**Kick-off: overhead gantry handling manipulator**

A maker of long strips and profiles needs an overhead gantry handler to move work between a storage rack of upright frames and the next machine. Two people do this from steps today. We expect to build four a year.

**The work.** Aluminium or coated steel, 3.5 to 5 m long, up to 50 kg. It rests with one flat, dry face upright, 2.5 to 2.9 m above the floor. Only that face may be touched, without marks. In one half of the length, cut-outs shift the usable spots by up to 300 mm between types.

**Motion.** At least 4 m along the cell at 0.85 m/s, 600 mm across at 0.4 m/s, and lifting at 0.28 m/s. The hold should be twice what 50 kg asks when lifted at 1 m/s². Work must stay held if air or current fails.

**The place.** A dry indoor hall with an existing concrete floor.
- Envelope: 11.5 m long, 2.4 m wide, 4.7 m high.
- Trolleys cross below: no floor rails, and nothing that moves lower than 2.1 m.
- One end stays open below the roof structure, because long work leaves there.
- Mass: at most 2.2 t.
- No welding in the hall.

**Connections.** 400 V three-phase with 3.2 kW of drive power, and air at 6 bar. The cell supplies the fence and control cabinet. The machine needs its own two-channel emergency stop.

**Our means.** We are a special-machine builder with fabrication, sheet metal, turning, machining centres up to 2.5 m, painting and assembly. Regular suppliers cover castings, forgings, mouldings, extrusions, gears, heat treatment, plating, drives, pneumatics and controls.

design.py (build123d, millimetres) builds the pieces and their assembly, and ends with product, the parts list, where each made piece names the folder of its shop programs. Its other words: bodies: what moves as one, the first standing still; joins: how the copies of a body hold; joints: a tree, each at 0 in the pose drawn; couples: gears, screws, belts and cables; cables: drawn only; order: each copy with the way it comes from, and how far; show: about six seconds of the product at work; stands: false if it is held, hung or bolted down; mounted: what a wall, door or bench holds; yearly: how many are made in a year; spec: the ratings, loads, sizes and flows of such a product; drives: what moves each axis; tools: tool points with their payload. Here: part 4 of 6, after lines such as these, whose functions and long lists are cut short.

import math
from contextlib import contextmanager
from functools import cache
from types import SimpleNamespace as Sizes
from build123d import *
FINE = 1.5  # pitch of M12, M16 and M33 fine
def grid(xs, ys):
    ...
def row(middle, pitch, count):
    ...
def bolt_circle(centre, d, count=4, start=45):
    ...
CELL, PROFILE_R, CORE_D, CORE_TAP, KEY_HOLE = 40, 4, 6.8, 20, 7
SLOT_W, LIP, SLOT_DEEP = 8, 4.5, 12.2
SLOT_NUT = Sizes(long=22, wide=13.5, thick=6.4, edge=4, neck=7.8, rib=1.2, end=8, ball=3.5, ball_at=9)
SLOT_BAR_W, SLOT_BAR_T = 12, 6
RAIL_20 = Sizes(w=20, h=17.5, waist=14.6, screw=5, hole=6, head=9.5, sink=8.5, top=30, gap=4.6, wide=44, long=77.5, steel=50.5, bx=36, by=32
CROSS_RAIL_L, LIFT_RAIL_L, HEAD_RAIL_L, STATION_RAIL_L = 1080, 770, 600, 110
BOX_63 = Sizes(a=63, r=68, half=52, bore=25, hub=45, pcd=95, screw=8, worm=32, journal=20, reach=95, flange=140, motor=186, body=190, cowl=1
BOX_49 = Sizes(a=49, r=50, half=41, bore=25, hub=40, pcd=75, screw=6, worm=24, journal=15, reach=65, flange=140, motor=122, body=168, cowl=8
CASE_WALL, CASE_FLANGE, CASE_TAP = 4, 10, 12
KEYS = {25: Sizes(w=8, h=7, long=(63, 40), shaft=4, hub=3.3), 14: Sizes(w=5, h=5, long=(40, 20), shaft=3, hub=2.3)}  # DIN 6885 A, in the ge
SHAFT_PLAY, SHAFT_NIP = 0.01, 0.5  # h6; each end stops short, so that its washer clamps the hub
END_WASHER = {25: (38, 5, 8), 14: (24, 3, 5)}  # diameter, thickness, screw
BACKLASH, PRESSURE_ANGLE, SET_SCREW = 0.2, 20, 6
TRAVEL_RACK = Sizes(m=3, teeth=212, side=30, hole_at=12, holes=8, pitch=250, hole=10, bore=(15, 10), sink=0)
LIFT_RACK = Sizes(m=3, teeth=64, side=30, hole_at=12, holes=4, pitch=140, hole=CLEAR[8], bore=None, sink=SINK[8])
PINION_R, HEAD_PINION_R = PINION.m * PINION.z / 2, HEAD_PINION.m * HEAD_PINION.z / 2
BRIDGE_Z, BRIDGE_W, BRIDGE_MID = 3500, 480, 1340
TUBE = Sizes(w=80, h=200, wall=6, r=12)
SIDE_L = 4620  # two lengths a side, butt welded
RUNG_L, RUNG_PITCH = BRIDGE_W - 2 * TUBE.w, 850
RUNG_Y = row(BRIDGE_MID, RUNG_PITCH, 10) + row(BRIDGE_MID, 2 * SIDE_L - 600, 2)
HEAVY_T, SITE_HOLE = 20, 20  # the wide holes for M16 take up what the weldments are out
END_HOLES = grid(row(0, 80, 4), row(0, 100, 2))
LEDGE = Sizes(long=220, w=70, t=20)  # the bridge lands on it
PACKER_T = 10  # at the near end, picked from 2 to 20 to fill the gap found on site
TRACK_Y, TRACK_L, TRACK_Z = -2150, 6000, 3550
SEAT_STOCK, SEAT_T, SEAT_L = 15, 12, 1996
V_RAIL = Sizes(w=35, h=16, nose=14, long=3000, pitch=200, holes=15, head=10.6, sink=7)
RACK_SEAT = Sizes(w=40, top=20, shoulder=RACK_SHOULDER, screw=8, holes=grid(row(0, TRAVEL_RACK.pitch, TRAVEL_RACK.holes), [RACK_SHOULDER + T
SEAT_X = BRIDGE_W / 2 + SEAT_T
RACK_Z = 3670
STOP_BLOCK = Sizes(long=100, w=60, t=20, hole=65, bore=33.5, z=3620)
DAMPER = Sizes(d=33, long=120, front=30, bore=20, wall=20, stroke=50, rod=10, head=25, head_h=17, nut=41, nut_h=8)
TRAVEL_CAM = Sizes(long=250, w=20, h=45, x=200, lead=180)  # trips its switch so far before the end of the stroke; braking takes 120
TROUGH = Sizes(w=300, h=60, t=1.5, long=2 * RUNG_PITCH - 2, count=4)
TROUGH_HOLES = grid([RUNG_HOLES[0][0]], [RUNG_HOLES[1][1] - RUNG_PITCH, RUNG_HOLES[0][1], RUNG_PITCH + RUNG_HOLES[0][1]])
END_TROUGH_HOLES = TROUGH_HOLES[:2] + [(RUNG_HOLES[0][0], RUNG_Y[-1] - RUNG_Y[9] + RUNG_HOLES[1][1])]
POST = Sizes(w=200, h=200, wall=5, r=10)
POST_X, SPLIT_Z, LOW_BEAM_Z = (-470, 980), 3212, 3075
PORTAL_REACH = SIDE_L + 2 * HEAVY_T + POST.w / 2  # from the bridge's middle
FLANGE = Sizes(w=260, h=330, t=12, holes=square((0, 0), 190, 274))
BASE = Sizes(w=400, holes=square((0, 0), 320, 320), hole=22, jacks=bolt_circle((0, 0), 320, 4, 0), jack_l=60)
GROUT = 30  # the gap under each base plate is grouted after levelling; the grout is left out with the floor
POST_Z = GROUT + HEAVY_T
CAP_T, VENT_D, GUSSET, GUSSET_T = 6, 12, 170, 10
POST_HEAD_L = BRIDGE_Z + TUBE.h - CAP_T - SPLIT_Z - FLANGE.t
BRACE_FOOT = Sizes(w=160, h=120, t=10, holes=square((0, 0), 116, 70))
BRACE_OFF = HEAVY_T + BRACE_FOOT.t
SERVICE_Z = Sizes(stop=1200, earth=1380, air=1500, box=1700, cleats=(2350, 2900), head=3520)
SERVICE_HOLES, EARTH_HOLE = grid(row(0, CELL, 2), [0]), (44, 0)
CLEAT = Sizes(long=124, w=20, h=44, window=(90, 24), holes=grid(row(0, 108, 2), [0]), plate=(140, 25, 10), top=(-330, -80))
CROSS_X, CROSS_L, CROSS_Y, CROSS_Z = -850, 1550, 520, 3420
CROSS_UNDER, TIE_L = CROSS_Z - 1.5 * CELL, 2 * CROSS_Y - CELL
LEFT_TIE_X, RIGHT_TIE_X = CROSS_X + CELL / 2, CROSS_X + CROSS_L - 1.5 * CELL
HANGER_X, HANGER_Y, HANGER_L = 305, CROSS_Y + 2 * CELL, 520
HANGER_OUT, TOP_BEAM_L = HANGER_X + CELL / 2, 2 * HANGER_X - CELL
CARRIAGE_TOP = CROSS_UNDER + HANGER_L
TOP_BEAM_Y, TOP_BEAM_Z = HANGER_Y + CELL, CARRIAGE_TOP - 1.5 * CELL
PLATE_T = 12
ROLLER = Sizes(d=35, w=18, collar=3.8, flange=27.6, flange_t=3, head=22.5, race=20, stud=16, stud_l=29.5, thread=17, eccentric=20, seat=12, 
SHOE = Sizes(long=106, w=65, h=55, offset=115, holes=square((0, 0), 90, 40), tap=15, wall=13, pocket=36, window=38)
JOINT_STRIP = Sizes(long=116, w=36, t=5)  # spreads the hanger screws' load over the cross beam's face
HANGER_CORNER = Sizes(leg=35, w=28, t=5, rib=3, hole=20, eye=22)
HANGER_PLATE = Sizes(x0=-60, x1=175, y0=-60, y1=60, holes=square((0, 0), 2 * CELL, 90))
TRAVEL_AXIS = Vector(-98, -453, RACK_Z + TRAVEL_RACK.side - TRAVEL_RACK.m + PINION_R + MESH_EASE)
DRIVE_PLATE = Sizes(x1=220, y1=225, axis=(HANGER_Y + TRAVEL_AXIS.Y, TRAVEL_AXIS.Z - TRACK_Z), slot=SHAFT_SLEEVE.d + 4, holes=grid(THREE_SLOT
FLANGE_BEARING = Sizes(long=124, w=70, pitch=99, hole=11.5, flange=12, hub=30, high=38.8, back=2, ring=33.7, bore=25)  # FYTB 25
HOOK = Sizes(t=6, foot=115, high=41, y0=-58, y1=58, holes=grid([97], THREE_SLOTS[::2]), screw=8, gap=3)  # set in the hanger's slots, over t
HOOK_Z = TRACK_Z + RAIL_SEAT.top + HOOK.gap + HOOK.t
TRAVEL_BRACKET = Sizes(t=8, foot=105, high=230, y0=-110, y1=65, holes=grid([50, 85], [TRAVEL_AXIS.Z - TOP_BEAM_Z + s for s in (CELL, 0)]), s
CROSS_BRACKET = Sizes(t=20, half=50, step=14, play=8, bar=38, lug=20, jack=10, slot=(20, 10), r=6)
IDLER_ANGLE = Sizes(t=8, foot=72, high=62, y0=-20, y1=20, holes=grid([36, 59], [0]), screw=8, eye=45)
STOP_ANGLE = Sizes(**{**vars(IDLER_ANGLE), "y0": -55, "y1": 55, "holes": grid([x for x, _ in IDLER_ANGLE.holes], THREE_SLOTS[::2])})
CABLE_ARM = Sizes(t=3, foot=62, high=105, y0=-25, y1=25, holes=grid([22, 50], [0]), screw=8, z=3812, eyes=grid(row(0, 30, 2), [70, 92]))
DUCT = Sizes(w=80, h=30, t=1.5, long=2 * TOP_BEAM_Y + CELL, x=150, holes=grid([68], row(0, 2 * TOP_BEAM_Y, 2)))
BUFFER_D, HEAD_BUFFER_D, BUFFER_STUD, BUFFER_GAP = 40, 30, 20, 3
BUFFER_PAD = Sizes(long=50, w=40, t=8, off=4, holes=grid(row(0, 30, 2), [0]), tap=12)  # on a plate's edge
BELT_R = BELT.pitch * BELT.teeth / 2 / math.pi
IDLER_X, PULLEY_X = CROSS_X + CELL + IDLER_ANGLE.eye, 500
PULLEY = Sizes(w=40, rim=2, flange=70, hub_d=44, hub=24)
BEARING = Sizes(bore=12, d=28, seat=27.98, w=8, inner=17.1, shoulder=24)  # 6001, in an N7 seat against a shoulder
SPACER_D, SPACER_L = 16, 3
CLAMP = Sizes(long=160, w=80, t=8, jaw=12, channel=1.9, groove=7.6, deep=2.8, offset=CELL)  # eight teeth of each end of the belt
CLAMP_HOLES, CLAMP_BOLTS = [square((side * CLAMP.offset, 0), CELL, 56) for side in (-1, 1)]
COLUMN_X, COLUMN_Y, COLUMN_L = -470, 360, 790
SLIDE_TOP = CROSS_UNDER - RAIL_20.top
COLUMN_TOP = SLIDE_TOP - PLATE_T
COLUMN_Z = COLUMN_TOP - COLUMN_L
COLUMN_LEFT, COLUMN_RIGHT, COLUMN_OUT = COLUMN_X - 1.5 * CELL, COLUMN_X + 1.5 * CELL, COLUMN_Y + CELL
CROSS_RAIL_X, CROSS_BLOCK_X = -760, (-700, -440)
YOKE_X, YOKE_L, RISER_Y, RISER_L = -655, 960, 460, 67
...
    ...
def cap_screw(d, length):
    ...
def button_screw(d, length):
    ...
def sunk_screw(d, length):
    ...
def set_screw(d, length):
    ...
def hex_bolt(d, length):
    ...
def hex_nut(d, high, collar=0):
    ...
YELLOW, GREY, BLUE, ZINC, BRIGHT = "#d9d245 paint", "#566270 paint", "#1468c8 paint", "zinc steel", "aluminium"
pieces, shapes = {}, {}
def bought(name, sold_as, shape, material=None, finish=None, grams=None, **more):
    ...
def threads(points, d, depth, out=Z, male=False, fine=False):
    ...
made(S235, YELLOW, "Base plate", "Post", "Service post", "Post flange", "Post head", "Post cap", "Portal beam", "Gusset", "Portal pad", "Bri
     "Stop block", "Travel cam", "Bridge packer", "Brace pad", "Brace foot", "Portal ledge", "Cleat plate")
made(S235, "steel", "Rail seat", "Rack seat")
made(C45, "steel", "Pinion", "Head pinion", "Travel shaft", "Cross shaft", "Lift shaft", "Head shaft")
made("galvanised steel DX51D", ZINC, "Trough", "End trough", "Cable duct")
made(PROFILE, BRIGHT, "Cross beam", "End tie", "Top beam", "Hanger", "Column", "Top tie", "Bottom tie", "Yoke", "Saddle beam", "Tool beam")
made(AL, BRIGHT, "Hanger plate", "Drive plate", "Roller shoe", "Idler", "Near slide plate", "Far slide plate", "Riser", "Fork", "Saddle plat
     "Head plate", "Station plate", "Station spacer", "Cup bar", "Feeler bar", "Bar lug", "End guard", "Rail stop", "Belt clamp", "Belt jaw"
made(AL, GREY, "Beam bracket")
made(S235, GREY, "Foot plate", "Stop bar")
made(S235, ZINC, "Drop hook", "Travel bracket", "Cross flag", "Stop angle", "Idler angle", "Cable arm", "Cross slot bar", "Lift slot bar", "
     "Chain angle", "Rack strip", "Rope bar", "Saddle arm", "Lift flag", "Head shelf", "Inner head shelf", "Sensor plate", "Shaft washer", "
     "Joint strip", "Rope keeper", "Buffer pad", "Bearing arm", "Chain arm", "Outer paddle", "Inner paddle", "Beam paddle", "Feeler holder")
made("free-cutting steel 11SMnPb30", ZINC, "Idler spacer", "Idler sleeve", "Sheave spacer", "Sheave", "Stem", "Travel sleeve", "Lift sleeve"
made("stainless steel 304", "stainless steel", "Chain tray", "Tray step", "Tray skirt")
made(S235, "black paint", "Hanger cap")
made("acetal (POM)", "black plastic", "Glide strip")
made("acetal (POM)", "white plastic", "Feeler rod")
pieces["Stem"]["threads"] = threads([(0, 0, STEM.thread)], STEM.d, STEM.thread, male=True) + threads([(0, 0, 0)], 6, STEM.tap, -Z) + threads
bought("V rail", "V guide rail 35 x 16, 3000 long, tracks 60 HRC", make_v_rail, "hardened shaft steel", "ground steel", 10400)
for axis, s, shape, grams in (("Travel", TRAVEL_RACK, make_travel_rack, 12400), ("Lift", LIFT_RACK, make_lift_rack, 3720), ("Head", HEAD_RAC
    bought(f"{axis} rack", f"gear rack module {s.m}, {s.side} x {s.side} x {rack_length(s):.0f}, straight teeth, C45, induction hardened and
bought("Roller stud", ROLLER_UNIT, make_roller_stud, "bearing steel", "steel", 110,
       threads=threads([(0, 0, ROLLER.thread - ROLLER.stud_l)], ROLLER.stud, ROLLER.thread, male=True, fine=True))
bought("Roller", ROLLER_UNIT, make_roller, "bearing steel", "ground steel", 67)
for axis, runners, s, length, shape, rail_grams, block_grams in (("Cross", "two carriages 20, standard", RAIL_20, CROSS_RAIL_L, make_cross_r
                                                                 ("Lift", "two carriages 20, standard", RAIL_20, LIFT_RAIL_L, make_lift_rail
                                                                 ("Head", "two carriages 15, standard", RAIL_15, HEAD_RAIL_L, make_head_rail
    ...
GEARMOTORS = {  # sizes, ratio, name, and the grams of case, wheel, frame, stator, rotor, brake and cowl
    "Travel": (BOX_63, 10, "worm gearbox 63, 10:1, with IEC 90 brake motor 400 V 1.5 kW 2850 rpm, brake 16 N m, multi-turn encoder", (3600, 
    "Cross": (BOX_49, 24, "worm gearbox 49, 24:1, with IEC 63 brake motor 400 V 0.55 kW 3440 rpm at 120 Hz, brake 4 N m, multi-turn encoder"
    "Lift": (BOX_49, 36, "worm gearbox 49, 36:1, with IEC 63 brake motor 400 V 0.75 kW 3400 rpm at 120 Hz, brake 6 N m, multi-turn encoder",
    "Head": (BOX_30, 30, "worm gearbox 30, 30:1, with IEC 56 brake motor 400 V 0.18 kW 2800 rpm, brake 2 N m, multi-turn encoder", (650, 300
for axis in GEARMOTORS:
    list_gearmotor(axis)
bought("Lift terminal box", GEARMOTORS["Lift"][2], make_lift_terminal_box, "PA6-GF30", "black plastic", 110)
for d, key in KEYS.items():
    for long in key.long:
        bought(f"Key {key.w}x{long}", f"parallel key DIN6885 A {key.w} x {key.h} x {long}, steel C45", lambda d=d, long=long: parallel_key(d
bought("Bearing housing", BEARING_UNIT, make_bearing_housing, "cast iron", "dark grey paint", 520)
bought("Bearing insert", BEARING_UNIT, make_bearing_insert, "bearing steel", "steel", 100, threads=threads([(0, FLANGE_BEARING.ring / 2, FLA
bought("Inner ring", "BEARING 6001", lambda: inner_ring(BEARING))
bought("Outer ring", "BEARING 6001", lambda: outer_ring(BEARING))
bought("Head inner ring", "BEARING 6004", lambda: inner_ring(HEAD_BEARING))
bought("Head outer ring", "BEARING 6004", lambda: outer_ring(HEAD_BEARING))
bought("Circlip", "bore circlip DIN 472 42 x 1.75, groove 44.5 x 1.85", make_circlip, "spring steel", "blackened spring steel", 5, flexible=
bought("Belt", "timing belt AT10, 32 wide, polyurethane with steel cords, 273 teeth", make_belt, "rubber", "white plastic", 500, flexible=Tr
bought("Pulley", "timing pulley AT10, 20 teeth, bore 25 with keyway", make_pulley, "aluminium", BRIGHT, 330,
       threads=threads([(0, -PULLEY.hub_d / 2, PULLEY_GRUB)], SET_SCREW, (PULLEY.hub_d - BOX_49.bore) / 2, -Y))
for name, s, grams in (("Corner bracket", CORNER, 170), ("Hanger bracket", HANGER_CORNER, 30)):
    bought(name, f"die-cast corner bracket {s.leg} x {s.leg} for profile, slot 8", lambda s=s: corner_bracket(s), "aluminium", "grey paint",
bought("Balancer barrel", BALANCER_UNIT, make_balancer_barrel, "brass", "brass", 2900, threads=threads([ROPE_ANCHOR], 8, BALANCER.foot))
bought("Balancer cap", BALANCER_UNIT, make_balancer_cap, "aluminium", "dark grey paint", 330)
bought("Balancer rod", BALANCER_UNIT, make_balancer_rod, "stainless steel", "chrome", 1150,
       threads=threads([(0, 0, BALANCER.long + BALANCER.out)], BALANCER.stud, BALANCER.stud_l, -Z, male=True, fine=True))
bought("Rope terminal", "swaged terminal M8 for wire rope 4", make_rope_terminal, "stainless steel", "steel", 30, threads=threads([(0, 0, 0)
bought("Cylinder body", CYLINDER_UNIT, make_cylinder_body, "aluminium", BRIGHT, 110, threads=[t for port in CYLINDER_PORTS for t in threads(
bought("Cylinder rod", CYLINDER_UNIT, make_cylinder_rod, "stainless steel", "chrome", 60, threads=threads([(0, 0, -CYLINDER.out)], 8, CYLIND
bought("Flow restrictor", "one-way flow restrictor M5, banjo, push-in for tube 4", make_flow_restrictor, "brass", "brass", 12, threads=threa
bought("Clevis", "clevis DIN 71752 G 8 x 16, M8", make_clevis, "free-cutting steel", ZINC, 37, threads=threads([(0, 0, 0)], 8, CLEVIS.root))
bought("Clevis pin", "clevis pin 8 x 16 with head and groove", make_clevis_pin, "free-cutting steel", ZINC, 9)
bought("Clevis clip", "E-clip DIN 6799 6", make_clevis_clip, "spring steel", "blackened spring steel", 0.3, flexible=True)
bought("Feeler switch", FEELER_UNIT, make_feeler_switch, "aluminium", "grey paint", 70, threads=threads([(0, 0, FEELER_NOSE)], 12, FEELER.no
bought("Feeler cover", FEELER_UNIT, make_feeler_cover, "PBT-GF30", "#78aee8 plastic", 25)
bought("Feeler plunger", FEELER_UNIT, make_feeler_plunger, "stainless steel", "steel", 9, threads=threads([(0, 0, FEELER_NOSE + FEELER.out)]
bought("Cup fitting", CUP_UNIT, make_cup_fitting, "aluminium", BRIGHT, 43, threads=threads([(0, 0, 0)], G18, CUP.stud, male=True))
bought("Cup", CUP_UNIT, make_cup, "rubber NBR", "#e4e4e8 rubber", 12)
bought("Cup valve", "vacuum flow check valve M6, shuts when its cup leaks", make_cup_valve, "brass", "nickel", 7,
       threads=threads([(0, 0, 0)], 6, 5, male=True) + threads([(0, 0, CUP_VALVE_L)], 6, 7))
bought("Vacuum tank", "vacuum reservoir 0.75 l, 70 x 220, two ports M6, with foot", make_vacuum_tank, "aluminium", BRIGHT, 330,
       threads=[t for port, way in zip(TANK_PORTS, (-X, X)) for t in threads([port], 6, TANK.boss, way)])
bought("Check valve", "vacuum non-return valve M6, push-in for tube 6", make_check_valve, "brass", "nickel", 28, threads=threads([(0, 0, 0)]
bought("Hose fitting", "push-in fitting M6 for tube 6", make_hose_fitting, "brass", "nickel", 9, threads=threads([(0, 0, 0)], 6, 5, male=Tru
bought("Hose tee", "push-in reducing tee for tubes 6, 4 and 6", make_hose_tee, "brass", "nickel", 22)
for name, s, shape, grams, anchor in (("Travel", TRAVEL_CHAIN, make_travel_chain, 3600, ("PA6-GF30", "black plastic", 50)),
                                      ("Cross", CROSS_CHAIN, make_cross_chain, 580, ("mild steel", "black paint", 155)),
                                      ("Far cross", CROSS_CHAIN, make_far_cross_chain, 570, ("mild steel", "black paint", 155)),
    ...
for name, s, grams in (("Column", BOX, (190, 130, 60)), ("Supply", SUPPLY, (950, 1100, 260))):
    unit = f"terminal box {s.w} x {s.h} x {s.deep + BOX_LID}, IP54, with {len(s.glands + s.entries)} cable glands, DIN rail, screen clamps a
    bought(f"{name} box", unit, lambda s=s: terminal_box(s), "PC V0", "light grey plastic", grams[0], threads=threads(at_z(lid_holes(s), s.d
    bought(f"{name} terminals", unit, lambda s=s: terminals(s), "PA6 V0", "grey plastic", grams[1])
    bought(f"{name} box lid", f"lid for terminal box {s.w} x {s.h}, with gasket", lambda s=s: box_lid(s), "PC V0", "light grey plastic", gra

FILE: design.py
bought("Earth lug", "earth cable lug M5 for 6 mm2", make_earth_lug, "copper", "yellow plastic", 2)
bought("Earth block", "earth terminal for profile, 2 x 10 mm2, with teeth that pierce the anodising", make_earth_block, "brass", "nickel", 55)
bought("Cable cleat", "cable clamp block 124 x 20 x 44 for 16 lines", make_cable_cleat, "PA6", "black plastic", 75)
bought("Limit switch", "inductive limit switch 24 V PNP, 8 mm range on all metals, face on top or at the side, 50 x 26 x 12, M8 plug", make_limit_switch, "PBT-GF30", "#a8c8dc plastic", 30)
bought("End sensor", "diffuse photoelectric sensor 24 V PNP, 50 x 26 x 12, M8 plug", make_limit_switch, "PBT-GF30", "light grey plastic", 30)
bought("Sensor hub", "sensor distributor 24 V 4 A, six M8 sockets, moulded trunk cable", lambda: sensor_hub(HUB), "PBT-GF30", "light grey plastic", 80)
bought("Station hub", "sensor distributor 24 V 4 A, eight M8 sockets, moulded trunk cable", lambda: sensor_hub(STATION_HUB), "PBT-GF30", "light grey plastic", 100)
for (name, s), sold_as, finish, grams in zip(EYES.items(), ("photoelectric sensor 24 V PNP, M12 plug", "laser distance sensor 24 V, M12 plug"), ("#e08820 plastic", "dark grey plastic"), (60, 260)):
    bought(name, sold_as, lambda s=s: photo_eye(s), "ABS", finish, grams, threads=threads(at_z(eye_holes((0, 0)), 0), 4, 9, -Z))
bought("Valve terminal", "valve terminal 24 V 12 W with fieldbus node, four 5/2 valves with pilot checks, two ejectors in parallel, four bistable vacuum valves with switches",
       make_valve_terminal, "aluminium", "light grey paint", 1100)
bought("Air unit", "air service unit G1/4: shut-off valve, soft-start valve, filter, two relieving regulators with gauges and pressure switches, wall bracket, 6 bar", make_air_unit, "aluminium", "dark grey paint", 1100)

STOP_UNIT = "emergency stop station 68 x 68, 40 mm head, 2 NC, with wall lug"
bought("Stop box", STOP_UNIT, make_stop_box, "PC V0", "yellow plastic", 150)
bought("Stop button", STOP_UNIT, make_stop_button, "PC V0", "red plastic", 30)
bought("Lubricator", "single-point grease lubricator 15 cm3, M6", make_lubricator, "steel", "steel", 70, threads=threads([(0, 0, 0)], 6, LUBRICATOR.stud, male=True))
for name, d, grams in (("Buffer", BUFFER_D, 55), ("Head buffer", HEAD_BUFFER_D, 22)):
    unit = f"rubber stop buffer {d} x {d}, stud M8"
    bought(name, unit, lambda d=d: rubber_buffer(d), "rubber NR", "black rubber", grams)
    bought(f"{name} stud", unit, lambda d=d: buffer_stud(d), "steel", ZINC, 24, threads=threads([(0, 0, 0)], 8, BUFFER_STUD, male=True))
DAMPER_UNIT = "hydraulic shock absorber M33x1.5, stroke 50, 310 J a stroke, self-compensating, with return spring"
bought("Travel buffer", DAMPER_UNIT, make_travel_buffer, "steel", "blackened steel", 560, threads=threads([(0, 0, DAMPER.front)], DAMPER.d, DAMPER.long, male=True, fine=True))
bought("Travel buffer rod", DAMPER_UNIT, make_travel_buffer_rod, "hardened shaft steel", "chrome", 130)
bought("Travel buffer nut", "lock nut M33x1.5 for shock absorber", make_travel_buffer_nut, "steel", "blackened steel", 38, threads=threads([(0, 0, DAMPER.nut_h)], DAMPER.d, DAMPER.nut_h, fine=True))
bought("Floor anchor", "resin anchor M16 with nut and washer", make_floor_anchor, "steel", ZINC, 200)
FASTENERS = {"Screw": ("ISO4762", cap_screw), "Button screw": ("ISO7380", button_screw), "Sunk screw": ("ISO10642", sunk_screw), "Set screw": ("ISO4026", set_screw), "Bolt": ("ISO4017", hex_bolt)}
WASHERS, NUTS = {8: (16, 8.4, 1.6), 16: (30, 17, 3)}, {4: (3.2, 1.8), 5: (4.7, 1.5), 6: (5.2, 1.8), 8: (6.8, 2.4), 10: (8.4, 3), 12: (10.8, 3.6), 16: (14.8, 4.8)}
for d, sizes in WASHERS.items():
    bought(f"Washer M{d}", f"ISO7089 M{d}", lambda sizes=sizes: ring(*sizes))
for d, sizes in NUTS.items():
    bought(f"Nut M{d}", f"ISO10511 M{d}", lambda d=d, sizes=sizes: hex_nut(d, *sizes))
for d in (8, 12):
    bought(f"Thin nut M{d}", f"ISO4035 M{d}", lambda d=d: hex_nut(d, d / 2))
for d in (12, 16):
    bought(f"Fine nut M{d}", f"ISO4035 M{d}x{FINE}", lambda d=d: hex_nut(d, d / 2))
for name, d, count in (("nut", 5, 1), ("nut", 6, 1), ("nut", 8, 1), ("rail", 8, 3)):
    bought(f"Slot {name} M{d}", f"T-slot nut for profile, slot 8, {count} x M{d}, steel, with spring ball", lambda d=d, count=count: slot_nut(d, count), "mild steel", ZINC, 13 if count == 1 else 75,
           threads=threads(at_z(cores(count, 1), SLOT_NUT.rib), d, SLOT_NUT.rib + SLOT_NUT.thick))

# ---------------------------------------------------------------- fitting: each call places copies on a body, in the order of assembly

places, bodies, groups, steps = {}, {"frame": []}, [], [[]]
joins, joints, couples, drives, slots = [], [], [], [], {}


def copy(body, piece, place):
    places.setdefault(piece, []).append(place)
    bodies.setdefault(body, []).append(f"{piece}-{len(places[piece])}")
    return bodies[body][-1]


def step(names, way, travel):
    steps[-1].append({"put": names, "from": list(way), "travel": travel} if steps[-1] else {"put": names})


def put(body, piece, place, way=Z, travel=100):
    step([copy(body, piece, place)], way, travel)
    return bodies[body][-1]


def put_all(body, piece, spots, way, travel):
    names = [copy(body, piece, place) for place in spots]
    step(names, way, travel)
    return names


@contextmanager
def aside(title, way, travel=150):
    """What is fitted inside is built on the bench, and then goes in as one."""
    steps.append([])
    yield
    title = f"{title} {len(groups) + 1}"
    groups.append({"group": title, "steps": steps.pop()})
    step(["@" + title], way, travel)


def put_profile(body, piece, place, way=Z, travel=150):
    """A profile goes in with the slot nuts that later steps ask for already slid into it; their spring balls keep them where they are set."""
    with aside(piece.lower(), way, travel):
        name = put(body, piece, place)
        slots[name] = Sizes(body=body, place=place, step={"put": [], "from": list(-facing(place)), "travel": 0})
        steps[-1].append(slots[name].step)
    return name


def into_slot(host, piece, spot, out, long=SLOT_NUT.long):
    slot = slots[host]
    slot.step["put"].append(copy(slot.body, piece, frame(spot, facing(slot.place), out)))
    slot.step["travel"] = max(slot.step["travel"], round((spot - slot.place.position).dot(facing(slot.place)) + long + CELL))


def screws(body, d, length, spots, out, host=None, grip=0, kind="Screw", washer=False, nut=False, travel=0):
    """Screws whose heads bear at the spots; past grip they take a slot nut in host, or a lock nut, or else a tapped hole. Those without a lock nut get thread locker."""
    standard, shape = FASTENERS[kind]
    name, spots = f"{kind} M{d}x{length}", [Vector(p) for p in spots]
    bought(name, f"{standard} M{d}x{length}", lambda: shape(d, length), finish=ZINC)
    if washer:
        put_all(body, f"Washer M{d}", [frame(p, None, out) for p in spots], out, 10)
    put_all(body, name, [frame(p + out * (WASHERS[d][2] if washer else 0), None, out) for p in spots], out, travel or length + 3)
    if nut:
        put_all(body, f"Nut M{d}", [frame(p - out * grip, None, -out) for p in spots], -out, length - grip + 3)
    for p in spots if host else ():
        into_slot(host, f"Slot nut M{d}", p - out * (grip + LIP), out)


def slot_screws(body, spots, out, host, grip, d=8, travel=0):
    screws(body, d, 2 * math.ceil((grip + 10) / 2), spots, out, host, grip, travel=travel)


def put_angle(body, piece, s, place, host):
    name = put(body, piece, place, facing(place), 20)
    slot_screws(body, on(place, s.holes, s.t), facing(place), host, s.t)
    return name


def weld(name, *others):
    joins.extend([name, other, "weld"] for other in others)  # MAG fillet and butt welds
    return name


def put_buffer(body, spot, out, piece="Buffer"):
    step([copy(body, part, frame(spot, None, out)) for part in (f"{piece} stud", piece)], out, BUFFER_STUD + 3)


def put_pads(body, plate, pads):
    for pad in pads:
        put(body, "Buffer pad", plate * pad, facing(plate * pad), 20)
        screws(body, 5, 16, on(plate * pad, BUFFER_PAD.holes, BUFFER_PAD.t), facing(plate * pad), kind="Sunk screw")


def put_earth_block(body, place, host):
    """Gives the places of its two terminals."""
    put(body, "Earth block", place, facing(place), 15)
    slot_screws(body, on(place, [(0, 0, EARTH_BLOCK.h)]), facing(place), host, EARTH_BLOCK.h, 5)
    return on(place, grid(row(0, EARTH_BLOCK.long - 2 * EARTH_BLOCK.h, 2), [0]), EARTH_BLOCK.h / 2)


def put_lubricator(body, place):
    """Gives the place of its outlet."""
    put(body, "Lubricator", place, facing(place), 20)
    return on(place, [LUBRICATOR.outlet])[0]


def put_switch(body, spot, along, out, host, piece="Limit switch"):
    place = frame(spot, along, out)
    put(body, piece, place, out, 15)
    screws(body, 5, 16, on(place, SWITCH_HOLES, SWITCH.h - SWITCH.sink), out, host, SWITCH.h - SWITCH.sink)
    return on(place, [(SWITCH.long / 2 + 12, 0, SWITCH.h / 2)])[0]


def put_hub(body, place, host, piece="Sensor hub", s=HUB):
    """Gives the places of its sockets, and last that of its trunk."""
    put(body, piece, place, facing(place), 15)
    slot_screws(body, on(place, hub_holes(s), s.h - SWITCH.sink), facing(place), host, s.h - SWITCH.sink, 5, 30)
    return on(place, grid(s.ports, [0]), s.h + s.port) + on(place, [(s.long / 2, 0, s.h / 2)])


def put_rail(body, moves, axis, s, length, host, start, out, blocks, sunk=0):
    along = facing(slots[host].place)
    place = frame(start, along, out)
    into_slot(host, f"{axis} slot bar", Vector(start) - out * (LIP - sunk + SLOT_BAR_T), out, length)
    put(body, f"{axis} rail", place, out, 40)
    screws(body, s.screw, 18 if sunk else 20, on(place, rail_holes(s, length), s.h - s.sink), out)
    for x in sorted(blocks, reverse=True):
        put(moves, f"{axis} block", place * Pos(x, 0), -along, x + s.long)


def joint(name, kind, base, moves, at, axis, stroke=None):
    joints.append({"name": name, "type": kind, "on": base, "moves": moves, "at": list(at), "axis": list(axis), **({"range": list(stroke)} if stroke else {})})


def put_gearmotor(body, axis, name, place, way, travel):
    """Gives the stator's and the rotor's names; the output and the rotor get hinges of their own."""
    g, ratio = GEARMOTORS[axis][:2]
    fixed = [copy(body, f"{axis} {part}", place) for part in ("gear case", "motor frame", "stator", "brake", "encoder", "cowl", "terminal box") if f"{axis} {part}" in pieces]
    for side in (Rot(), Rot(X=180)):
        fixed.append(copy(body, f"{axis} wheel bearing", place * side * Pos(0, 0, g.half - CASE_TAP - 2)))
        fixed.append(copy(body, f"{axis} lip seal", place * side * Pos(0, 0, g.half - CASE_TAP - 2 + wheel_bearing(g)[1])))
    for y in (CASE_WALL - g.r, g.reach - worm_bearing(g)[1], g.reach + g.body - 13):
        fixed.append(copy(body, f"{axis} worm bearing", place * frame((g.a, y, 0), None, Y)))
    wheel, spinner = copy(f"{name} output", f"{axis} worm wheel", place), copy(f"{name} rotor", f"{axis} rotor", place)
    step(fixed + [wheel, spinner], way, travel)
    joint(f"{name} output", "hinge", body, f"{name} output", place.position, facing(place))
    joint(f"{name} rotor", "hinge", body, f"{name} rotor", on(place, [(g.a, 0)])[0], facing(place, Y))
    couples.append({"follows": f"{name} rotor", "drive": f"{name} output", "ratio": ratio, "between": [spinner, wheel], "unit": True})
    return [fixed[2], spinner]


def put_key(name, s, head, k):
    z, long = key_places(s)[k]
    put(f"{name} output", f"Key {KEYS[s.d].w}x{long}", head * frame((s.d / 2 - KEYS[s.d].shaft, 0, z), Z, X), facing(head, X), 8)


def put_shaft(name, piece, s, head, way, travel, keys=(0, 1)):
    """The shaft runs from head, on the gearbox's outer face, along that place's z."""
    with aside("shaft", way, travel):
        bar = put(f"{name} output", piece, head)
        for k in keys:
            put_key(name, s, head, k)
    return bar


def put_wheel(name, piece, s, head):
    """Its hub looks back at the gearbox."""
    return put(f"{name} output", piece, head * Pos(0, 0, s.seat) * Rot(X=180), facing(head), 150)


def put_end_washers(name, s, head, ends=(0, 1)):
    """They clamp all that sits on the shaft; their screws get thread locker."""
    _, t, screw = END_WASHER[s.d]
    for end in ends:
        place = head * (Pos(0, 0, s.long) if end else Rot(X=180))
        put(f"{name} output", "Head shaft washer" if s is HEAD_SHAFT else "Shaft washer", place, facing(place), 15)
        screws(f"{name} output", screw, 4 * t, on(place, [(0, 0, t)]), facing(place))


def put_bearing_unit(body, name, place, wall, length, travel):
    step([copy(body, "Bearing housing", place), copy(f"{name} output", "Bearing insert", place)], facing(place), travel)
    screws(body, 10, length, on(place, bolt_circle((0, 0), FLANGE_BEARING.pitch, 2, 0), FLANGE_BEARING.flange), facing(place), grip=FLANGE_BEARING.flange + wall, nut=True)


def lock_bearing_unit(name, place):
    screws(f"{name} output", SET_SCREW, 6, on(place, [(0, (FLANGE_BEARING.bore - SHAFT_PLAY) / 2 + 6, FLANGE_BEARING.high - 4.5)]), facing(place, Y), kind="Set screw")


def turns_with(follower, drive, axis, contact, way, between, **more):
    """A wheel about axis whose rim, at contact from its centre, goes 1 mm along way for each mm of the drive."""
    couples.append({"follows": follower, "drive": drive, "ratio": math.degrees(1 / axis.cross(contact).dot(way)), "between": between, **more})


def put_chain(body, piece, s, place, *moves, host=None, sheet=0):
    steps[-1].append({"put": [copy(body, piece, place)], "path": [list(move) for move in moves]})
    screws(body, 5, 16 if host or sheet else 12, on(place, [(-CHAIN_TAB / 2, TAB_T - s.h / 2, z) for z in s.tab]), facing(place, Y), host, TAB_T + sheet, "Button screw", nut=sheet > 0)


def put_post(piece, x, y, way=Z):
    post = put("frame", piece, Pos(x, y, POST_Z), way)
    weld(put("frame", "Base plate", Pos(x, y, GROUT), -Z), post)
    weld(put("frame", "Post flange", Pos(x, y, SPLIT_Z - FLANGE.t)), post)
    return post


# The cables' way up the far left post's head and along the top of its portal
SERVICE_Y = BRIDGE_MID + PORTAL_REACH + POST.h / 2
cleat_plates = [frame((POST_X[0], SERVICE_Y, SERVICE_Z.head), X, Y)] + [frame((x, BRIDGE_MID + PORTAL_REACH, BRIDGE_Z + POST.h), Y) for x in CLEAT.top]

# Portals: a welded head is bolted on two posts, which are plumbed on their jack bolts.
# The near one has no low beam and no braces, so that the raised tool beam passes through it
SIDE_X = (BRIDGE_W - TUBE.w) / 2
brace_pads = {x: frame((x * SIDE_X, SERVICE_Y - POST.h, LOW_BEAM_Z + BRACE_OFF), X, -Y) for x in (-1, 1)}
for side, y in ((-1, BRIDGE_MID - PORTAL_REACH - PACKER_T), (1, BRIDGE_MID + PORTAL_REACH)):
    beam_at = lambda z: frame((POST_X[0] + POST.w / 2, y, z), Z * -side, X)
    if side < 0:
        for x in POST_X:
            with aside("post", Z, 300):
                put_post("Post", x, y)
    else:
        with aside("portal frame", Z, 300):
            low_beam = put("frame", "Portal beam", beam_at(LOW_BEAM_Z))
            for piece, x, way in zip(("Service post", "Post"), POST_X, (-X, X)):
                weld(put_post(piece, x, y, way), low_beam)
            for place in brace_pads.values():
                weld(put("frame", "Brace pad", place, -Y), low_beam)
    for u, v in BASE.jacks:
        screws("frame", 16, BASE.jack_l, [(x + u, y + v, BASE.jack_l) for x in POST_X], Z, kind="Bolt")
    put_all("frame", "Floor anchor", [Pos(x + u, y + v, POST_Z) for x in POST_X for u, v in BASE.holes], Z, 60)
    with aside("portal head", Z, 300):
        top, heads = put("frame", "Portal beam", beam_at(BRIDGE_Z + POST.h / 2)), []
        for x, way in zip(POST_X, (-1, 1)):
            heads.append(weld(put("frame", "Post head", Pos(x, y, SPLIT_Z + FLANGE.t), X * way), top))
            weld(put("frame", "Post flange", Pos(x, y, SPLIT_Z), -Z), heads[-1])
            weld(put("frame", "Post cap", Pos(x, y, SPLIT_Z + FLANGE.t + POST_HEAD_L)), heads[-1])
            weld(put("frame", "Gusset", frame((x - way * POST.w / 2, y + way * GUSSET_T / 2, BRIDGE_Z), X * -way, Y * -way), -Z - X * way, 40), heads[-1], top)
        pad = weld(put("frame", "Portal pad", frame((0, y - side * POST.h / 2, BRIDGE_Z + TUBE.h / 2), X, Y * -side), Y * -side), top)
        ledge = Pos(-LEDGE.long / 2, y - side * (POST.h / 2 + 2 * HEAVY_T + PACKER_T - LEDGE.w / 2), BRIDGE_Z - LEDGE.t)
        weld(put("frame", "Portal ledge", ledge, -Z), top, pad)  # along its back and ends, so that the corner in which the bridge lands stays clear
        for place, host in zip(cleat_plates, (heads[0], top, top)) if side > 0 else ():
            weld(put("frame", "Cleat plate", place * Pos(-CLEAT.plate[0] / 2, 0), facing(place)), host)
    screws("frame", 16, 50, [(x + u, y + v, SPLIT_Z + FLANGE.t) for x in POST_X for u, v in FLANGE.holes], Z, grip=2 * FLANGE.t, kind="Bolt", washer=True, nut=True)

# Bridge: welded on trestles with its braces; its milled seats are set to a stretched wire and stitch welded, and then drilled and tapped. On site it is landed on the ledges, drawn to the far portal, and packed at the near one
flanges = [frame((0, BRIDGE_MID + side * (SIDE_L + HEAVY_T), BRIDGE_Z + TUBE.h / 2), X, Y * -side) for side in (-1, 1)]
STOP_Y = [TRAVEL[k] + side * (HANGER_Y + 1.5 * CELL + BUFFER_GAP + DAMPER_OUT) for k, side in enumerate((-1, 1))]
RAIL_SEAT_Y, RACK_SEAT_Y = row(TRACK_Y + TRACK_L / 2, TRACK_L / 3, 3), [TRAVEL_RACK_Y + (k + 0.5) * rack_length(TRAVEL_RACK) for k in range(3)]
with aside("bridge", Z, 800):
    members = {}
    for x in (-1, 1):
        for half, y in enumerate(row(BRIDGE_MID, SIDE_L, 2)):
            members[x, half] = put("frame", "Side member", frame((x * SIDE_X, y - x * SIDE_L / 2, BRIDGE_Z + TUBE.h / 2), X * x, Y * x), X * x)
        weld(members[x, 0], members[x, 1])
        if x < 0:
            rungs = put_all("frame", "Rung", [frame((-RUNG_L / 2, y, BRIDGE_Z + TUBE.w / 2), Z, X) for y in RUNG_Y], X, 100)
    for rung, y in zip(rungs, RUNG_Y):
        weld(rung, members[-1, y > BRIDGE_MID], members[1, y > BRIDGE_MID])
    for half, place in enumerate(flanges):
        weld(put("frame", "Bridge flange", place, -facing(place)), members[-1, half], members[1, half])
    for x, place in brace_pads.items():
        brace = weld(put("frame", "Brace", frame(place.position - Y * BRACE_OFF, Y + Z, Z - Y), -Z), members[x, 1])
        weld(put("frame", "Brace foot", place * Pos(0, 0, HEAVY_T), Y), brace)
    for piece, x, ys, z in (("Rail seat", -1, RAIL_SEAT_Y, TRACK_Z), ("Rail seat", 1, RAIL_SEAT_Y, TRACK_Z), ("Rack seat", -1, RACK_SEAT_Y, RACK_Z - RACK_SEAT.shoulder)):
        for y in ys:
            seat = put("frame", piece, frame((x * BRIDGE_W / 2, y, z), Y * x, X * x), X * x)
            weld(seat, *sorted({members[x, end > BRIDGE_MID] for end in row(y, SEAT_L, 2)}))
    for x, half in members:
        side = 2 * half - 1
        weld(put("frame", "Stop block", frame((x * BRIDGE_W / 2, STOP_Y[half], STOP_BLOCK.z), X * x, Y * side), X * x), members[x, half])
        if x > 0:
            cam = frame((TRAVEL_CAM.x, TRAVEL[half] + side * (TOP_BEAM_Y - TRAVEL_CAM.lead), BRIDGE_Z + TUBE.h), Y * side)
            weld(put("frame", "Travel cam", cam), members[x, half])
    for place in places["Side member"]:
        screws("frame", 8, 12, on(place, SIDE_TAPS), -facing(place, X))
screws("frame", 16, 40, on(flanges[1], END_HOLES, HEAVY_T), -Y, kind="Bolt", washer=True)
screws("frame", 16, 30, [p for place in brace_pads.values() for p in on(place, BRACE_FOOT.holes, BRACE_OFF)], -Y, kind="Bolt", washer=True)
put("frame", "Bridge packer", flanges[0] * Pos(0, 0, -PACKER_T), Z, 250)
screws("frame", 16, 40 + PACKER_T, on(flanges[0], END_HOLES, HEAVY_T), Y, kind="Bolt", washer=True)
v_rails = {}
for x, half in members:
    place = frame((x * SEAT_X, TRACK_Y + half * V_RAIL.long, TRACK_Z), Y, X * x)
    v_rails[x, half] = put("frame", "V rail", place, X * x, 120)
    screws("frame", 6, 20, on(place, V_RAIL_HOLES, V_RAIL.h - V_RAIL.sink), X * x)

# The two shock absorbers of an end take 620 J; the loaded carriage brings 300 J, and its drive 65 J more
for k, stop in enumerate(places["Stop block"]):
    name, place = f"damper {k + 1}", stop * Pos(STOP_BLOCK.hole, 0) * Rot(X=180)
    out = facing(place)
    with aside("damper", out, DAMPER.long):
        step([copy("frame", "Travel buffer", place), copy(name, "Travel buffer rod", place)], out, 0)
        put("frame", "Travel buffer nut", place, -out, DAMPER.long)
    put("frame", "Travel buffer nut", place * Pos(0, 0, -STOP_BLOCK.t - DAMPER.nut_h), -out, DAMPER.long)
    joint(name, "slide", "frame", name, place.position, -out, (0, DAMPER.stroke))
for y in RACK_SEAT_Y:
    place = frame((-SEAT_X, y + rack_length(TRAVEL_RACK) / 2, RACK_Z), -Y, -X)
    put("frame", "Travel rack", place, -X)
    screws("frame", 8, 30, on(place, rack_holes(TRAVEL_RACK), TRAVEL_RACK.side - TRAVEL_RACK.bore[1]), -X)
for piece, y, fixing in [("Trough", y, TROUGH_HOLES) for y in TROUGH_Y] + [("End trough", RUNG_Y[9], END_TROUGH_HOLES)]:
    place = Pos(0, y, BRIDGE_Z + TUBE.w)
    put("frame", piece, place, Z, 200)
    screws("frame", 6, 10, on(place, fixing, TROUGH.t), Z)
place = frame((TRAVEL_CHAIN_X, TRAVEL_ANCHOR_Y, BRIDGE_Z + TUBE.w + TROUGH.t), Y)
put("frame", "Travel chain anchor", place)
screws("frame", 5, 12, on(place, anchor_holes(TRAVEL_CHAIN), TRAVEL_CHAIN.base), Z, grip=TRAVEL_CHAIN.base + TROUGH.t, nut=True)


def way_in(x, y, z, rail, straight):
    """The corners of a cable's way through a gland in a box's wall, and down to the terminals on a rail."""
    side = math.copysign(1, y)
    end = rail + side * TERMINAL_L / 2
    inside = [(x, end + side * 2 * (z - TERMINAL_Z), z), (x, end, TERMINAL_Z)] if z > TERMINAL_Z else [(x, end, z)]
    return [(x, y + side * straight, z), (x, y, z)] + inside


def put_terminal_box(body, name, s, place, host=None):
    """Gives the ways in through its glands, below, and through its entries, on top; each tier of entries has its own row of terminals."""
    out = facing(place)
    step([copy(body, f"{name} box", place), copy(body, f"{name} terminals", place)], out, 60)
    screws(body, 5, 14 if host else 10, on(place, s.fixing, BOX_WALL), out, host, BOX_WALL, travel=s.deep + 20)
    put(body, f"{name} box lid", place * Pos(0, 0, s.deep), out, 30)
    screws(body, 4, 16, on(place, lid_holes(s), s.deep + BOX_LID / 2), out, travel=30)
    rails = dict(zip(sorted({z for _, z, _ in s.entries}), s.rails[::-1]))
    return [on(place, way_in(*p, s.rails[0], s.straight)) for p in box_glands(s)], [on(place, way_in(*p, rails[p[2]], s.straight)) for p in box_entries(s)]


# Supply box, earth, cleats, air unit and stop button on the far left post
supply, earth, *cleats, air_unit, stop_station = [places["Service post"][0] * on_post(out, z) for out, z, _ in SERVICE_SEATS]
supply_glands, supply_entries = put_terminal_box("frame", "Supply", SUPPLY, supply)
put("frame", "Earth lug", earth * Pos(*EARTH_HOLE), Y)  # on a spot that is masked from the paint
screws("frame", 5, 8, on(earth, [EARTH_HOLE], 1), Y)
for place in cleats + [plate * Pos(0, 0, CLEAT.plate[2]) for plate in cleat_plates]:
    put("frame", "Cable cleat", place, facing(place), 50)
    screws("frame", 5, 50, on(place, CLEAT.holes, CLEAT.h), facing(place))
put("frame", "Air unit", air_unit, -X)
step([copy("frame", part, stop_station) for part in ("Stop box", "Stop button")], -X, 100)
screws("frame", 5, 10, [p for place in (air_unit, stop_station) for p in on(place, SERVICE_HOLES, 3)], -X)

# Carriage: four hangers with their roller shoes, closed into a ring round the bridge by the top beams and the cross frame
joint("travel", "slide", "frame", "carriage", (0, 0, TRACK_Z), Y, TRAVEL)
hangers = {}

for x, side in grid((-1, 1), (-1, 1)):
    out, driven = X * x, (x, side) == (-1, -1)
    plate = frame((x * (HANGER_OUT + PLATE_T * driven), side * HANGER_Y, TRACK_Z), Y * -side, -out if driven else out)
    outer = lambda points: [(x * (HANGER_OUT + PLATE_T), side * (HANGER_Y - u), TRACK_Z + v) for u, v in points]
    with aside("hanger unit", out, 200):
        hanger = hangers[x, side] = put_profile("carriage", "Hanger", frame((x * HANGER_X, side * HANGER_Y, CROSS_UNDER), X * side))
        put("carriage", "Drive plate" if driven else "Hanger plate", plate, out)
        slot_screws("carriage", outer(HANGER_PLATE.holes + DRIVE_PLATE.holes * driven), out, hanger, PLATE_T)
        shoe = frame((x * HANGER_OUT, side * (HANGER_Y - SHOE.offset), TRACK_Z), Y, -out)
        with aside("shoe", -out, 100):
            put("carriage", "Roller shoe", shoe)
            for spot, normal in ROLLER_SEATS:
                seat, name = shoe * frame(spot + X * ROLLER.throw, X, normal), f"roller {len(places.get('Roller', [])) + 1}"
                step([copy("carriage", "Roller stud", seat), copy(name, "Roller", seat)], facing(seat), ROLLER.stud_l + 5)
                put("carriage", f"Washer M{ROLLER.stud}", seat * Rot(X=180) * Pos(0, 0, SHOE.wall), -facing(seat), SHOE.w)
                put("carriage", f"Fine nut M{ROLLER.stud}", seat * Rot(X=180) * Pos(0, 0, SHOE.wall + WASHERS[ROLLER.stud][2]), -facing(seat), SHOE.w)
                joint(name, "hinge", "carriage", name, on(seat, [(0, 0, ROLLER_OUT)])[0], facing(seat))
                couples.append({"follows": name, "drive": "travel", "between": [bodies[name][0], v_rails[x, 0]], "friction": True})
        screws("carriage", 8, 25, outer(SHOE_BOLTS), out)
        put_angle("carriage", "Drop hook", HOOK, frame((x * (HANGER_X - CELL / 2), side * HANGER_Y, HOOK_Z), -Z, -out), hanger)
        foot = frame((x * HANGER_X, side * HANGER_Y, CROSS_UNDER), X, -Z)
        put("carriage", "Hanger cap", foot, -Z)
        if x < 0:
            put("carriage", "Cross chain anchor" if side < 0 else "Far cross chain anchor", foot * Pos(0, 0, END_CAP_T), -Z)
        screws("carriage", 8, 25 if x < 0 else 20, on(foot, CAP_HOLES, END_CAP_T + CROSS_CHAIN.base * (x < 0)), -Z, kind="Button screw")
        if driven:
            place = frame((-HANGER_X, -HANGER_Y - 1.5 * CELL, RACK_Z + CELL), -Z, -Y)
            grease = [put_lubricator("carriage", place)]
            into_slot(hanger, "Slot nut M6", place.position + Y * LIP, -Y)


travel_switches = []


def put_tie(piece, place, length, way, switch=False):
    """Button screws in the core holes slide into the slots of the profiles at both ends, and are tightened through their key holes."""
    with aside("tie", way, 160):
        name = put_profile("carriage", piece, place)
        for z, out in ((-LIP, -facing(place)), (length + LIP, facing(place))):
            screws("carriage", 8, 20, on(place, cores(1, 3), z), out, kind="Button screw")
        if switch:  # looks down at the cams
            travel_switches.append(put_switch("carriage", (TRAVEL_CAM.x, place.position.Y, TOP_BEAM_Z - 1.5 * CELL), X, -Z, name))
    return name


top_beams = [put_tie("Top beam", frame((-TOP_BEAM_L / 2, side * TOP_BEAM_Y, TOP_BEAM_Z), Y, X), TOP_BEAM_L, Z, switch=True) for side in (-1, 1)]
for side in (-1, 1):
    put_angle("carriage", "Cable arm", CABLE_ARM, frame((-HANGER_OUT, side * TOP_BEAM_Y, CABLE_ARM.z), Z, -X), hangers[-1, side])
joint("cross", "slide", "carriage", "slide", (COLUMN_X, 0, SLIDE_TOP), X, CROSS)
cross_beams = {}
for side in (-1, 1):
    corners = {x: frame((x * HANGER_X, side * (CROSS_Y + CELL / 2), CROSS_Z + 1.5 * CELL), Y * -side) for x in (-1, 1)}
    with aside("cross beam unit", -Z, 200):
        beam = cross_beams[side] = put_profile("carriage", "Cross beam", frame((CROSS_X, side * CROSS_Y, CROSS_Z), Y, X))
        put_rail("carriage", "slide", "Cross", RAIL_20, CROSS_RAIL_L, beam, (CROSS_RAIL_X, side * CROSS_Y, CROSS_UNDER), -Z, [x - CROSS_RAIL_X for x in CROSS_BLOCK_X])
        for stroke, way in zip(CROSS, (-1, 1)):
            stop = frame((YOKE_X + stroke + way * (CELL + BUFFER_GAP + BUFFER_D), side * TIE_L / 2, CROSS_Z), X * way, Y * -side)
            put_angle("carriage", "Stop angle", STOP_ANGLE, stop, beam)
            put_buffer("carriage", on(stop, [(0, 0, STOP_ANGLE.eye)])[0], X * -way)
            put("carriage", "Nut M8", stop * frame((STOP_ANGLE.t, 0, STOP_ANGLE.eye), None, X), X * way, 15)
        for corner in corners.values():
            put("carriage", "Hanger bracket", corner)
            slot_screws("carriage", on(corner, [(HANGER_CORNER.hole, 0, HANGER_CORNER.t)]), Z, beam, HANGER_CORNER.t)
    for x, corner in corners.items():  # the three screws share a slot rail that stands on the hanger's cap, so the joint does not hang by friction
        strip = frame((x * HANGER_X, side * TIE_L / 2, CROSS_Z), Z, Y * -side)
        into_slot(hangers[x, side], "Slot rail M8", strip.position + Y * side * (CELL + LIP), Y * -side, 3 * CELL)
        put("carriage", "Joint strip", strip, Y * -side, 20)
        screws("carriage", 8, 55, on(strip, cores(3, 1), JOINT_STRIP.t), Y * -side)
        slot_screws("carriage", on(corner, [(HANGER_CORNER.t, 0, HANGER_CORNER.eye)]), Y * -side, hangers[x, side], HANGER_CORNER.t, travel=130)
cross_switches = [put_switch("carriage", (x, CROSS_Y, CROSS_Z + 1.5 * CELL), way, Z, cross_beams[1]) for x, way in ((LEFT_TIE_X + 10, -X), (HANGER_OUT + 70, X))]
left_tie = put_tie("End tie", frame((LEFT_TIE_X, -TIE_L / 2, CROSS_Z), X, Y), TIE_L, -X)
right_tie = put_tie("End tie", frame((RIGHT_TIE_X, -TIE_L / 2, CROSS_Z + CELL), Z, Y), TIE_L, X)

# Travel drive: 5.0 N m x 10 x 0.85 on a pinion of 66 gives 1285 N at 985 mm/s
travel_motor = frame(TRAVEL_AXIS, Y, X)
bracket = frame((TRAVEL_AXIS.X + BOX_63.half, CELL / 2 - TOP_BEAM_Y, TRAVEL_AXIS.Z), X, Y)
head = frame(TRAVEL_AXIS + X * BOX_63.half, Y, -X)
with aside("travel drive", Z, 300):
    motor = put_gearmotor("carriage", "Travel", "travel", travel_motor, Z, 0)
    put("carriage", "Travel bracket", bracket, X)
    screws("carriage", 8, 18, on(travel_motor, bolt_circle((0, 0), BOX_63.pcd), BOX_63.half + TRAVEL_BRACKET.t), X)
    put_shaft("travel", "Travel shaft", TRAVEL_SHAFT, head, -X, 150)
    put_end_washers("travel", TRAVEL_SHAFT, head, (0,))
    gear = put_wheel("travel", "Pinion", TRAVEL_SHAFT, head)
    put("travel output", "Travel sleeve", head * Pos(0, 0, TRAVEL_SEAT), -X)
slot_screws("carriage", on(bracket, TRAVEL_BRACKET.holes, TRAVEL_BRACKET.t), Y, top_beams[0], TRAVEL_BRACKET.t)
place = frame((-HANGER_OUT - PLATE_T, TRAVEL_AXIS.Y, TRAVEL_AXIS.Z), -Y, -X)
put_bearing_unit("carriage", "travel", place, PLATE_T, 40, 60)
put_end_washers("travel", TRAVEL_SHAFT, head, (1,))
lock_bearing_unit("travel", place)
turns_with("travel output", "travel", X, Z * -PINION_R, -Y, [gear, "Travel rack-1"])  # it runs on all three lengths of the rack
drives.append({"joint": "travel", "by": motor, "rated": 1285, "peak": 2300, "speed": 985, "brake": True})
travel_chain = frame(TRAVEL_CHAIN_START, -Y, -X)
put_chain("carriage", "Travel chain", TRAVEL_CHAIN, travel_chain, Y * -1000, host=top_beams[0])
duct = Pos(DUCT.x, 0, CARRIAGE_TOP)
put("carriage", "Cable duct", duct)
for spot, host in zip(on(duct, DUCT.holes, DUCT.t), top_beams):
    slot_screws("carriage", [spot], Z, host, DUCT.t, 5)
carriage_hub = put_hub("carriage", frame((0, TOP_BEAM_Y, CARRIAGE_TOP), X), top_beams[1])
carriage_earth = put_earth_block("carriage", frame((EARTH_BLOCK.x, TOP_BEAM_Y, CARRIAGE_TOP), -X), top_beams[1])

# Cross drive: 1.53 N m x 24 x 0.76 on a pulley of 63.66 gives 875 N at 478 mm/s
cross_motor = frame((PULLEY_X, -PULLEY.w / 2 - PULLEY.hub - BOX_49.half, CROSS_Z), -Z, -Y)
bracket = frame((PULLEY_X, CROSS_BRACKET.t - PULLEY.w / 2 - PULLEY.hub, CROSS_Z), X, -Y)
put("carriage", "Cross bracket", bracket, Z, 200)
screws("carriage", 8, 50, on(bracket, CROSS_SLOTS), Z, right_tie, CROSS_BRACKET.bar, washer=True)
jack = on(bracket, [JACK_HOLE])[0]  # its bolt bears on the tie and draws the bracket out, 5 either way, to tension the belt
with aside("tensioning bolt", X, 40):
    screws("carriage", 8, 40, [jack + X * (40 - CROSS_BRACKET.lug - CROSS_BRACKET.play)], X, kind="Bolt")
    put("carriage", "Thin nut M8", frame(jack, None, X), -X, 40)
motor = put_gearmotor("carriage", "Cross", "cross", cross_motor, -Y, 150)
screws("carriage", 6, 20, on(bracket, CROSS_SEAT_HOLES, CROSS_SEAT_SINK), Y, travel=100)
head = frame(cross_motor.position - Y * BOX_49.half, -Z, Y)
put_shaft("cross", "Cross shaft", CROSS_SHAFT, head, Y, 150)
put_wheel("cross", "Pulley", CROSS_SHAFT, head)
put_end_washers("cross", CROSS_SHAFT, head)
screws("cross output", SET_SCREW, 8, on(places["Pulley"][0], [(0, -(BOX_49.bore - SHAFT_PLAY) / 2 - 8, PULLEY_GRUB)]), -X, travel=45, kind="Set screw")
drives.append({"joint": "cross", "by": motor, "rated": 875, "peak": 1750, "speed": 478, "brake": True})
for side in (-1, 1):
    put_angle("carriage", "Idler angle", IDLER_ANGLE, frame((CROSS_X + CELL, side * (PULLEY.w / 2 + SPACER_L), CROSS_Z), Y * side, X), left_tie)
idler = frame((IDLER_X, -PULLEY.w / 2, CROSS_Z), X, Y)
with aside("idler", X, 100):
    put("idler", "Idler", idler)
    for z, outside, way in ((0, -SPACER_L, -Y), (PULLEY.w - BEARING.w, PULLEY.w, Y)):
        step([copy("idler", "Outer ring", idler * Pos(0, 0, z)), copy("carriage", "Inner ring", idler * Pos(0, 0, z))], way, 20)
        joins.append([bodies["idler"][-1], "Idler-1", "press"])
        put("carriage", "Idler spacer", idler * Pos(0, 0, outside), way, 20)
        if not z:
            put("carriage", "Idler sleeve", idler * Pos(0, 0, BEARING.w), Y, 50)
grip = PULLEY.w + 2 * SPACER_L + 2 * IDLER_ANGLE.t
screws("carriage", 12, 80, [(IDLER_X, -grip / 2, CROSS_Z)], -Y, grip=grip, nut=True)
joint("idler", "hinge", "carriage", "idler", (IDLER_X, 0, CROSS_Z), -Y)
couples.append({"follows": "idler", "drive": "cross output", "between": ["Idler-1", "Pulley-1"], "belt": "Belt-1"})
turns_with("cross output", "cross", -Y, Z * -BELT_R, X, ["Pulley-1", "Belt clamp-1"], belt="Belt-1")

# Cross slide: two plates under the blocks, a yoke on the belt, and the column frame
joint("lift", "slide", "slide", "saddle", (SADDLE_X, 0, SADDLE_Z), Z, LIFT)
under_slide = lambda points, side, z=COLUMN_TOP: [(x, side * y, z) for x, y in points]
for side, piece in ((-1, "Near slide plate"), (1, "Far slide plate")):
    put("slide", piece, Pos(COLUMN_X, side * COLUMN_Y, COLUMN_TOP), -Z)
    screws("slide", 5, 12, under_slide(SLIDE_BLOCK_HOLES, side, COLUMN_TOP + BLOCK_SINK), -Z)
    put("slide", "Riser", Pos(YOKE_X, side * RISER_Y, SLIDE_TOP), Z, 160)
    rib = frame((RIB.x, side * RIB.y, COLUMN_TOP), Y * -side, -Z)
    put("slide", "Slide rib", rib, -Z)
    screws("slide", 6, 14, on(rib, RIB.holes, RIB.t), -Z)
    place = frame((RIB.x + RIB.eyes[0][0], side * RIB.y, COLUMN_TOP - RIB.eyes[0][1]), X, Y * side)
    grease.append(put_lubricator("slide", place))
    put("slide", "Nut M6", place * Rot(X=180) * Pos(0, 0, RIB.t), Y * -side, 12)
lift_switches = [put_switch("slide", under_slide([REFERENCE_SWITCH], -1)[0], -Y, -Z, None)]
yoke = put_profile("slide", "Yoke", frame((YOKE_X, -YOKE_L / 2, YOKE_Z + CELL / 2), Z, Y))
put("slide", "Belt clamp", Pos(YOKE_X + CLAMP.offset, 0, YOKE_Z - CLAMP.t), -Z)
steps[-1].append({"put": [copy("carriage", "Belt", frame((PULLEY_X, 0, CROSS_Z), X, -Y))], "in_place": "threaded"})
jaw = Pos(YOKE_X + CLAMP.offset, 0, YOKE_Z - CLAMP.t - CLAMP.jaw)
put("slide", "Belt jaw", jaw, -Z)
screws("slide", 8, 35, on(jaw, CLAMP_BOLTS), -Z, grip=YOKE_Z - jaw.position.Z, nut=True)
slot_screws("slide", at_z(grid(YOKE_SLOTS, (-RISER_Y, RISER_Y)), COLUMN_TOP), -Z, yoke, PLATE_T + RISER_L)
slot_screws("slide", on(jaw, CLAMP_HOLES), -Z, yoke, YOKE_Z - jaw.position.Z)
flag = Pos(YOKE_SLOTS[0], CROSS_FLAG.y, YOKE_Z + CELL + CROSS_FLAG.spacer)
put("slide", "Flag spacer", frame((YOKE_SLOTS[0], flag.position.Y - CELL / 2, YOKE_Z + CELL), Y))
put("slide", "Cross flag", flag, -X, 650)
screws("slide", 8, 60, on(flag, CROSS_FLAG.holes, CROSS_FLAG.t), Z, yoke, CROSS_FLAG.spacer + CROSS_FLAG.t, "Button screw")  # low heads, which pass under the bridge's welds
top_tie = put_profile("slide", "Top tie", frame((COLUMN_X, -TOP_TIE_L / 2, SLIDE_TOP + CELL / 2), Z, Y), X, 200)
columns = {}
for side in (-1, 1):
    slot_screws("slide", under_slide(SLIDE_TIE_HOLES, side), -Z, top_tie, PLATE_T)
    put_buffer("slide", under_slide([LIFT_BUFFER], side)[0], -Z)
    put("slide", "Thin nut M8", Pos(*under_slide([LIFT_BUFFER], side, SLIDE_TOP)[0]), Z, 15)
    end, start = (COLUMN_Z, LIFT_RAIL_Z) if side > 0 else (COLUMN_TOP, LIFT_RAIL_Z + LIFT_RAIL_L)  # the near column is the far one, turned end for end
    with aside("column unit", -Z, 150):
        column = columns[side] = put_profile("slide", "Column", frame((COLUMN_X, side * COLUMN_Y, end), Y * side, Z * side))
        put_rail("slide", "saddle", "Lift", RAIL_20, LIFT_RAIL_L, column, (LIFT_RAIL_X, side * LIFT_RAIL_Y, start), X, [side * (SADDLE_Z + z - start) for z in LIFT_BLOCK_Z], RAIL_GROOVE.deep)
    screws("slide", 8, 30, under_slide(SLIDE_COLUMN_HOLES, side, SLIDE_TOP), Z)
    corner = frame((COLUMN_LEFT, side * CORNER.y, COLUMN_TOP), -X, -Z)
    put("slide", "Corner bracket", corner, -Z)
    screws("slide", 8, 20, on(corner, [(CORNER.hole, 0, CORNER.t)]), -Z)
    slot_screws("slide", on(corner, [(CORNER.t, 0, CORNER.eye)]), -X, column, CORNER.t)
lift_switches += [put_switch("slide", (COLUMN_RIGHT, COLUMN_Y + CELL / 2, z), Z, X, columns[1]) for z in LIFT_SWITCH_Z]  # see the far blocks
bottom = put_profile("slide", "Bottom tie", frame((COLUMN_X, -COLUMN_OUT, COLUMN_Z - CELL / 2), Z, Y), -Z)
screws("slide", 8, 45, on(slots[bottom].place * Pos(BOTTOM_TIE.deep, 0), BOTTOM_TIE_BOLTS), -Z)  # the lower stops and the balancer hang on these
for side in (-1, 1):
    plate = frame((COLUMN_X, side * COLUMN_OUT, COLUMN_Z - CELL), X * -side, Y * side)
    put("slide", "Foot plate", plate, Y * side)
    screws("slide", 8, 25, on(plate, FOOT_PLATE.holes[::2], FOOT_PLATE.t), Y * side)
    slot_screws("slide", on(plate, FOOT_PLATE.holes[1::2], FOOT_PLATE.t), Y * side, columns[side], FOOT_PLATE.t)
    bar = frame((COLUMN_LEFT, side * LIFT_BUFFER[1], COLUMN_Z - CELL), X, -Z)
    put("slide", "Stop bar", bar, -Z)
    slot_screws("slide", on(bar, STOP_BAR_HOLES, STOP_BAR.t), -Z, bottom, STOP_BAR.t)
    put_buffer("slide", (LIFT_BUFFER[0], side * LIFT_BUFFER[1], COLUMN_Z - CELL), Z)
strip = frame((STRIP_MID, COLUMN_Y - CELL, STRIP_Z), Z, -Y)
put("slide", "Rack strip", strip, -Y, 30)
slot_screws("slide", on(strip, STRIP_HOLES, RACK_STRIP.t), -Y, columns[1], RACK_STRIP.t)
place = frame((COLUMN_LEFT, COLUMN_Y - CELL, LIFT_RACK_TOP), -Z, Y)
put("slide", "Lift rack", place, -X)
screws("slide", 8, 40, on(place, rack_holes(LIFT_RACK), LIFT_RACK.side), Y, kind="Sunk screw")
column_glands, column_entries = put_terminal_box("slide", "Column", BOX, frame((BOX.x, -COLUMN_OUT, BOX.z), X, -Y), columns[-1])
slide_earth = put_earth_block("slide", frame((COLUMN_X, COLUMN_OUT, EARTH_BLOCK.z), X, Y), columns[1])
cross_chains, lift_chains = {}, {}
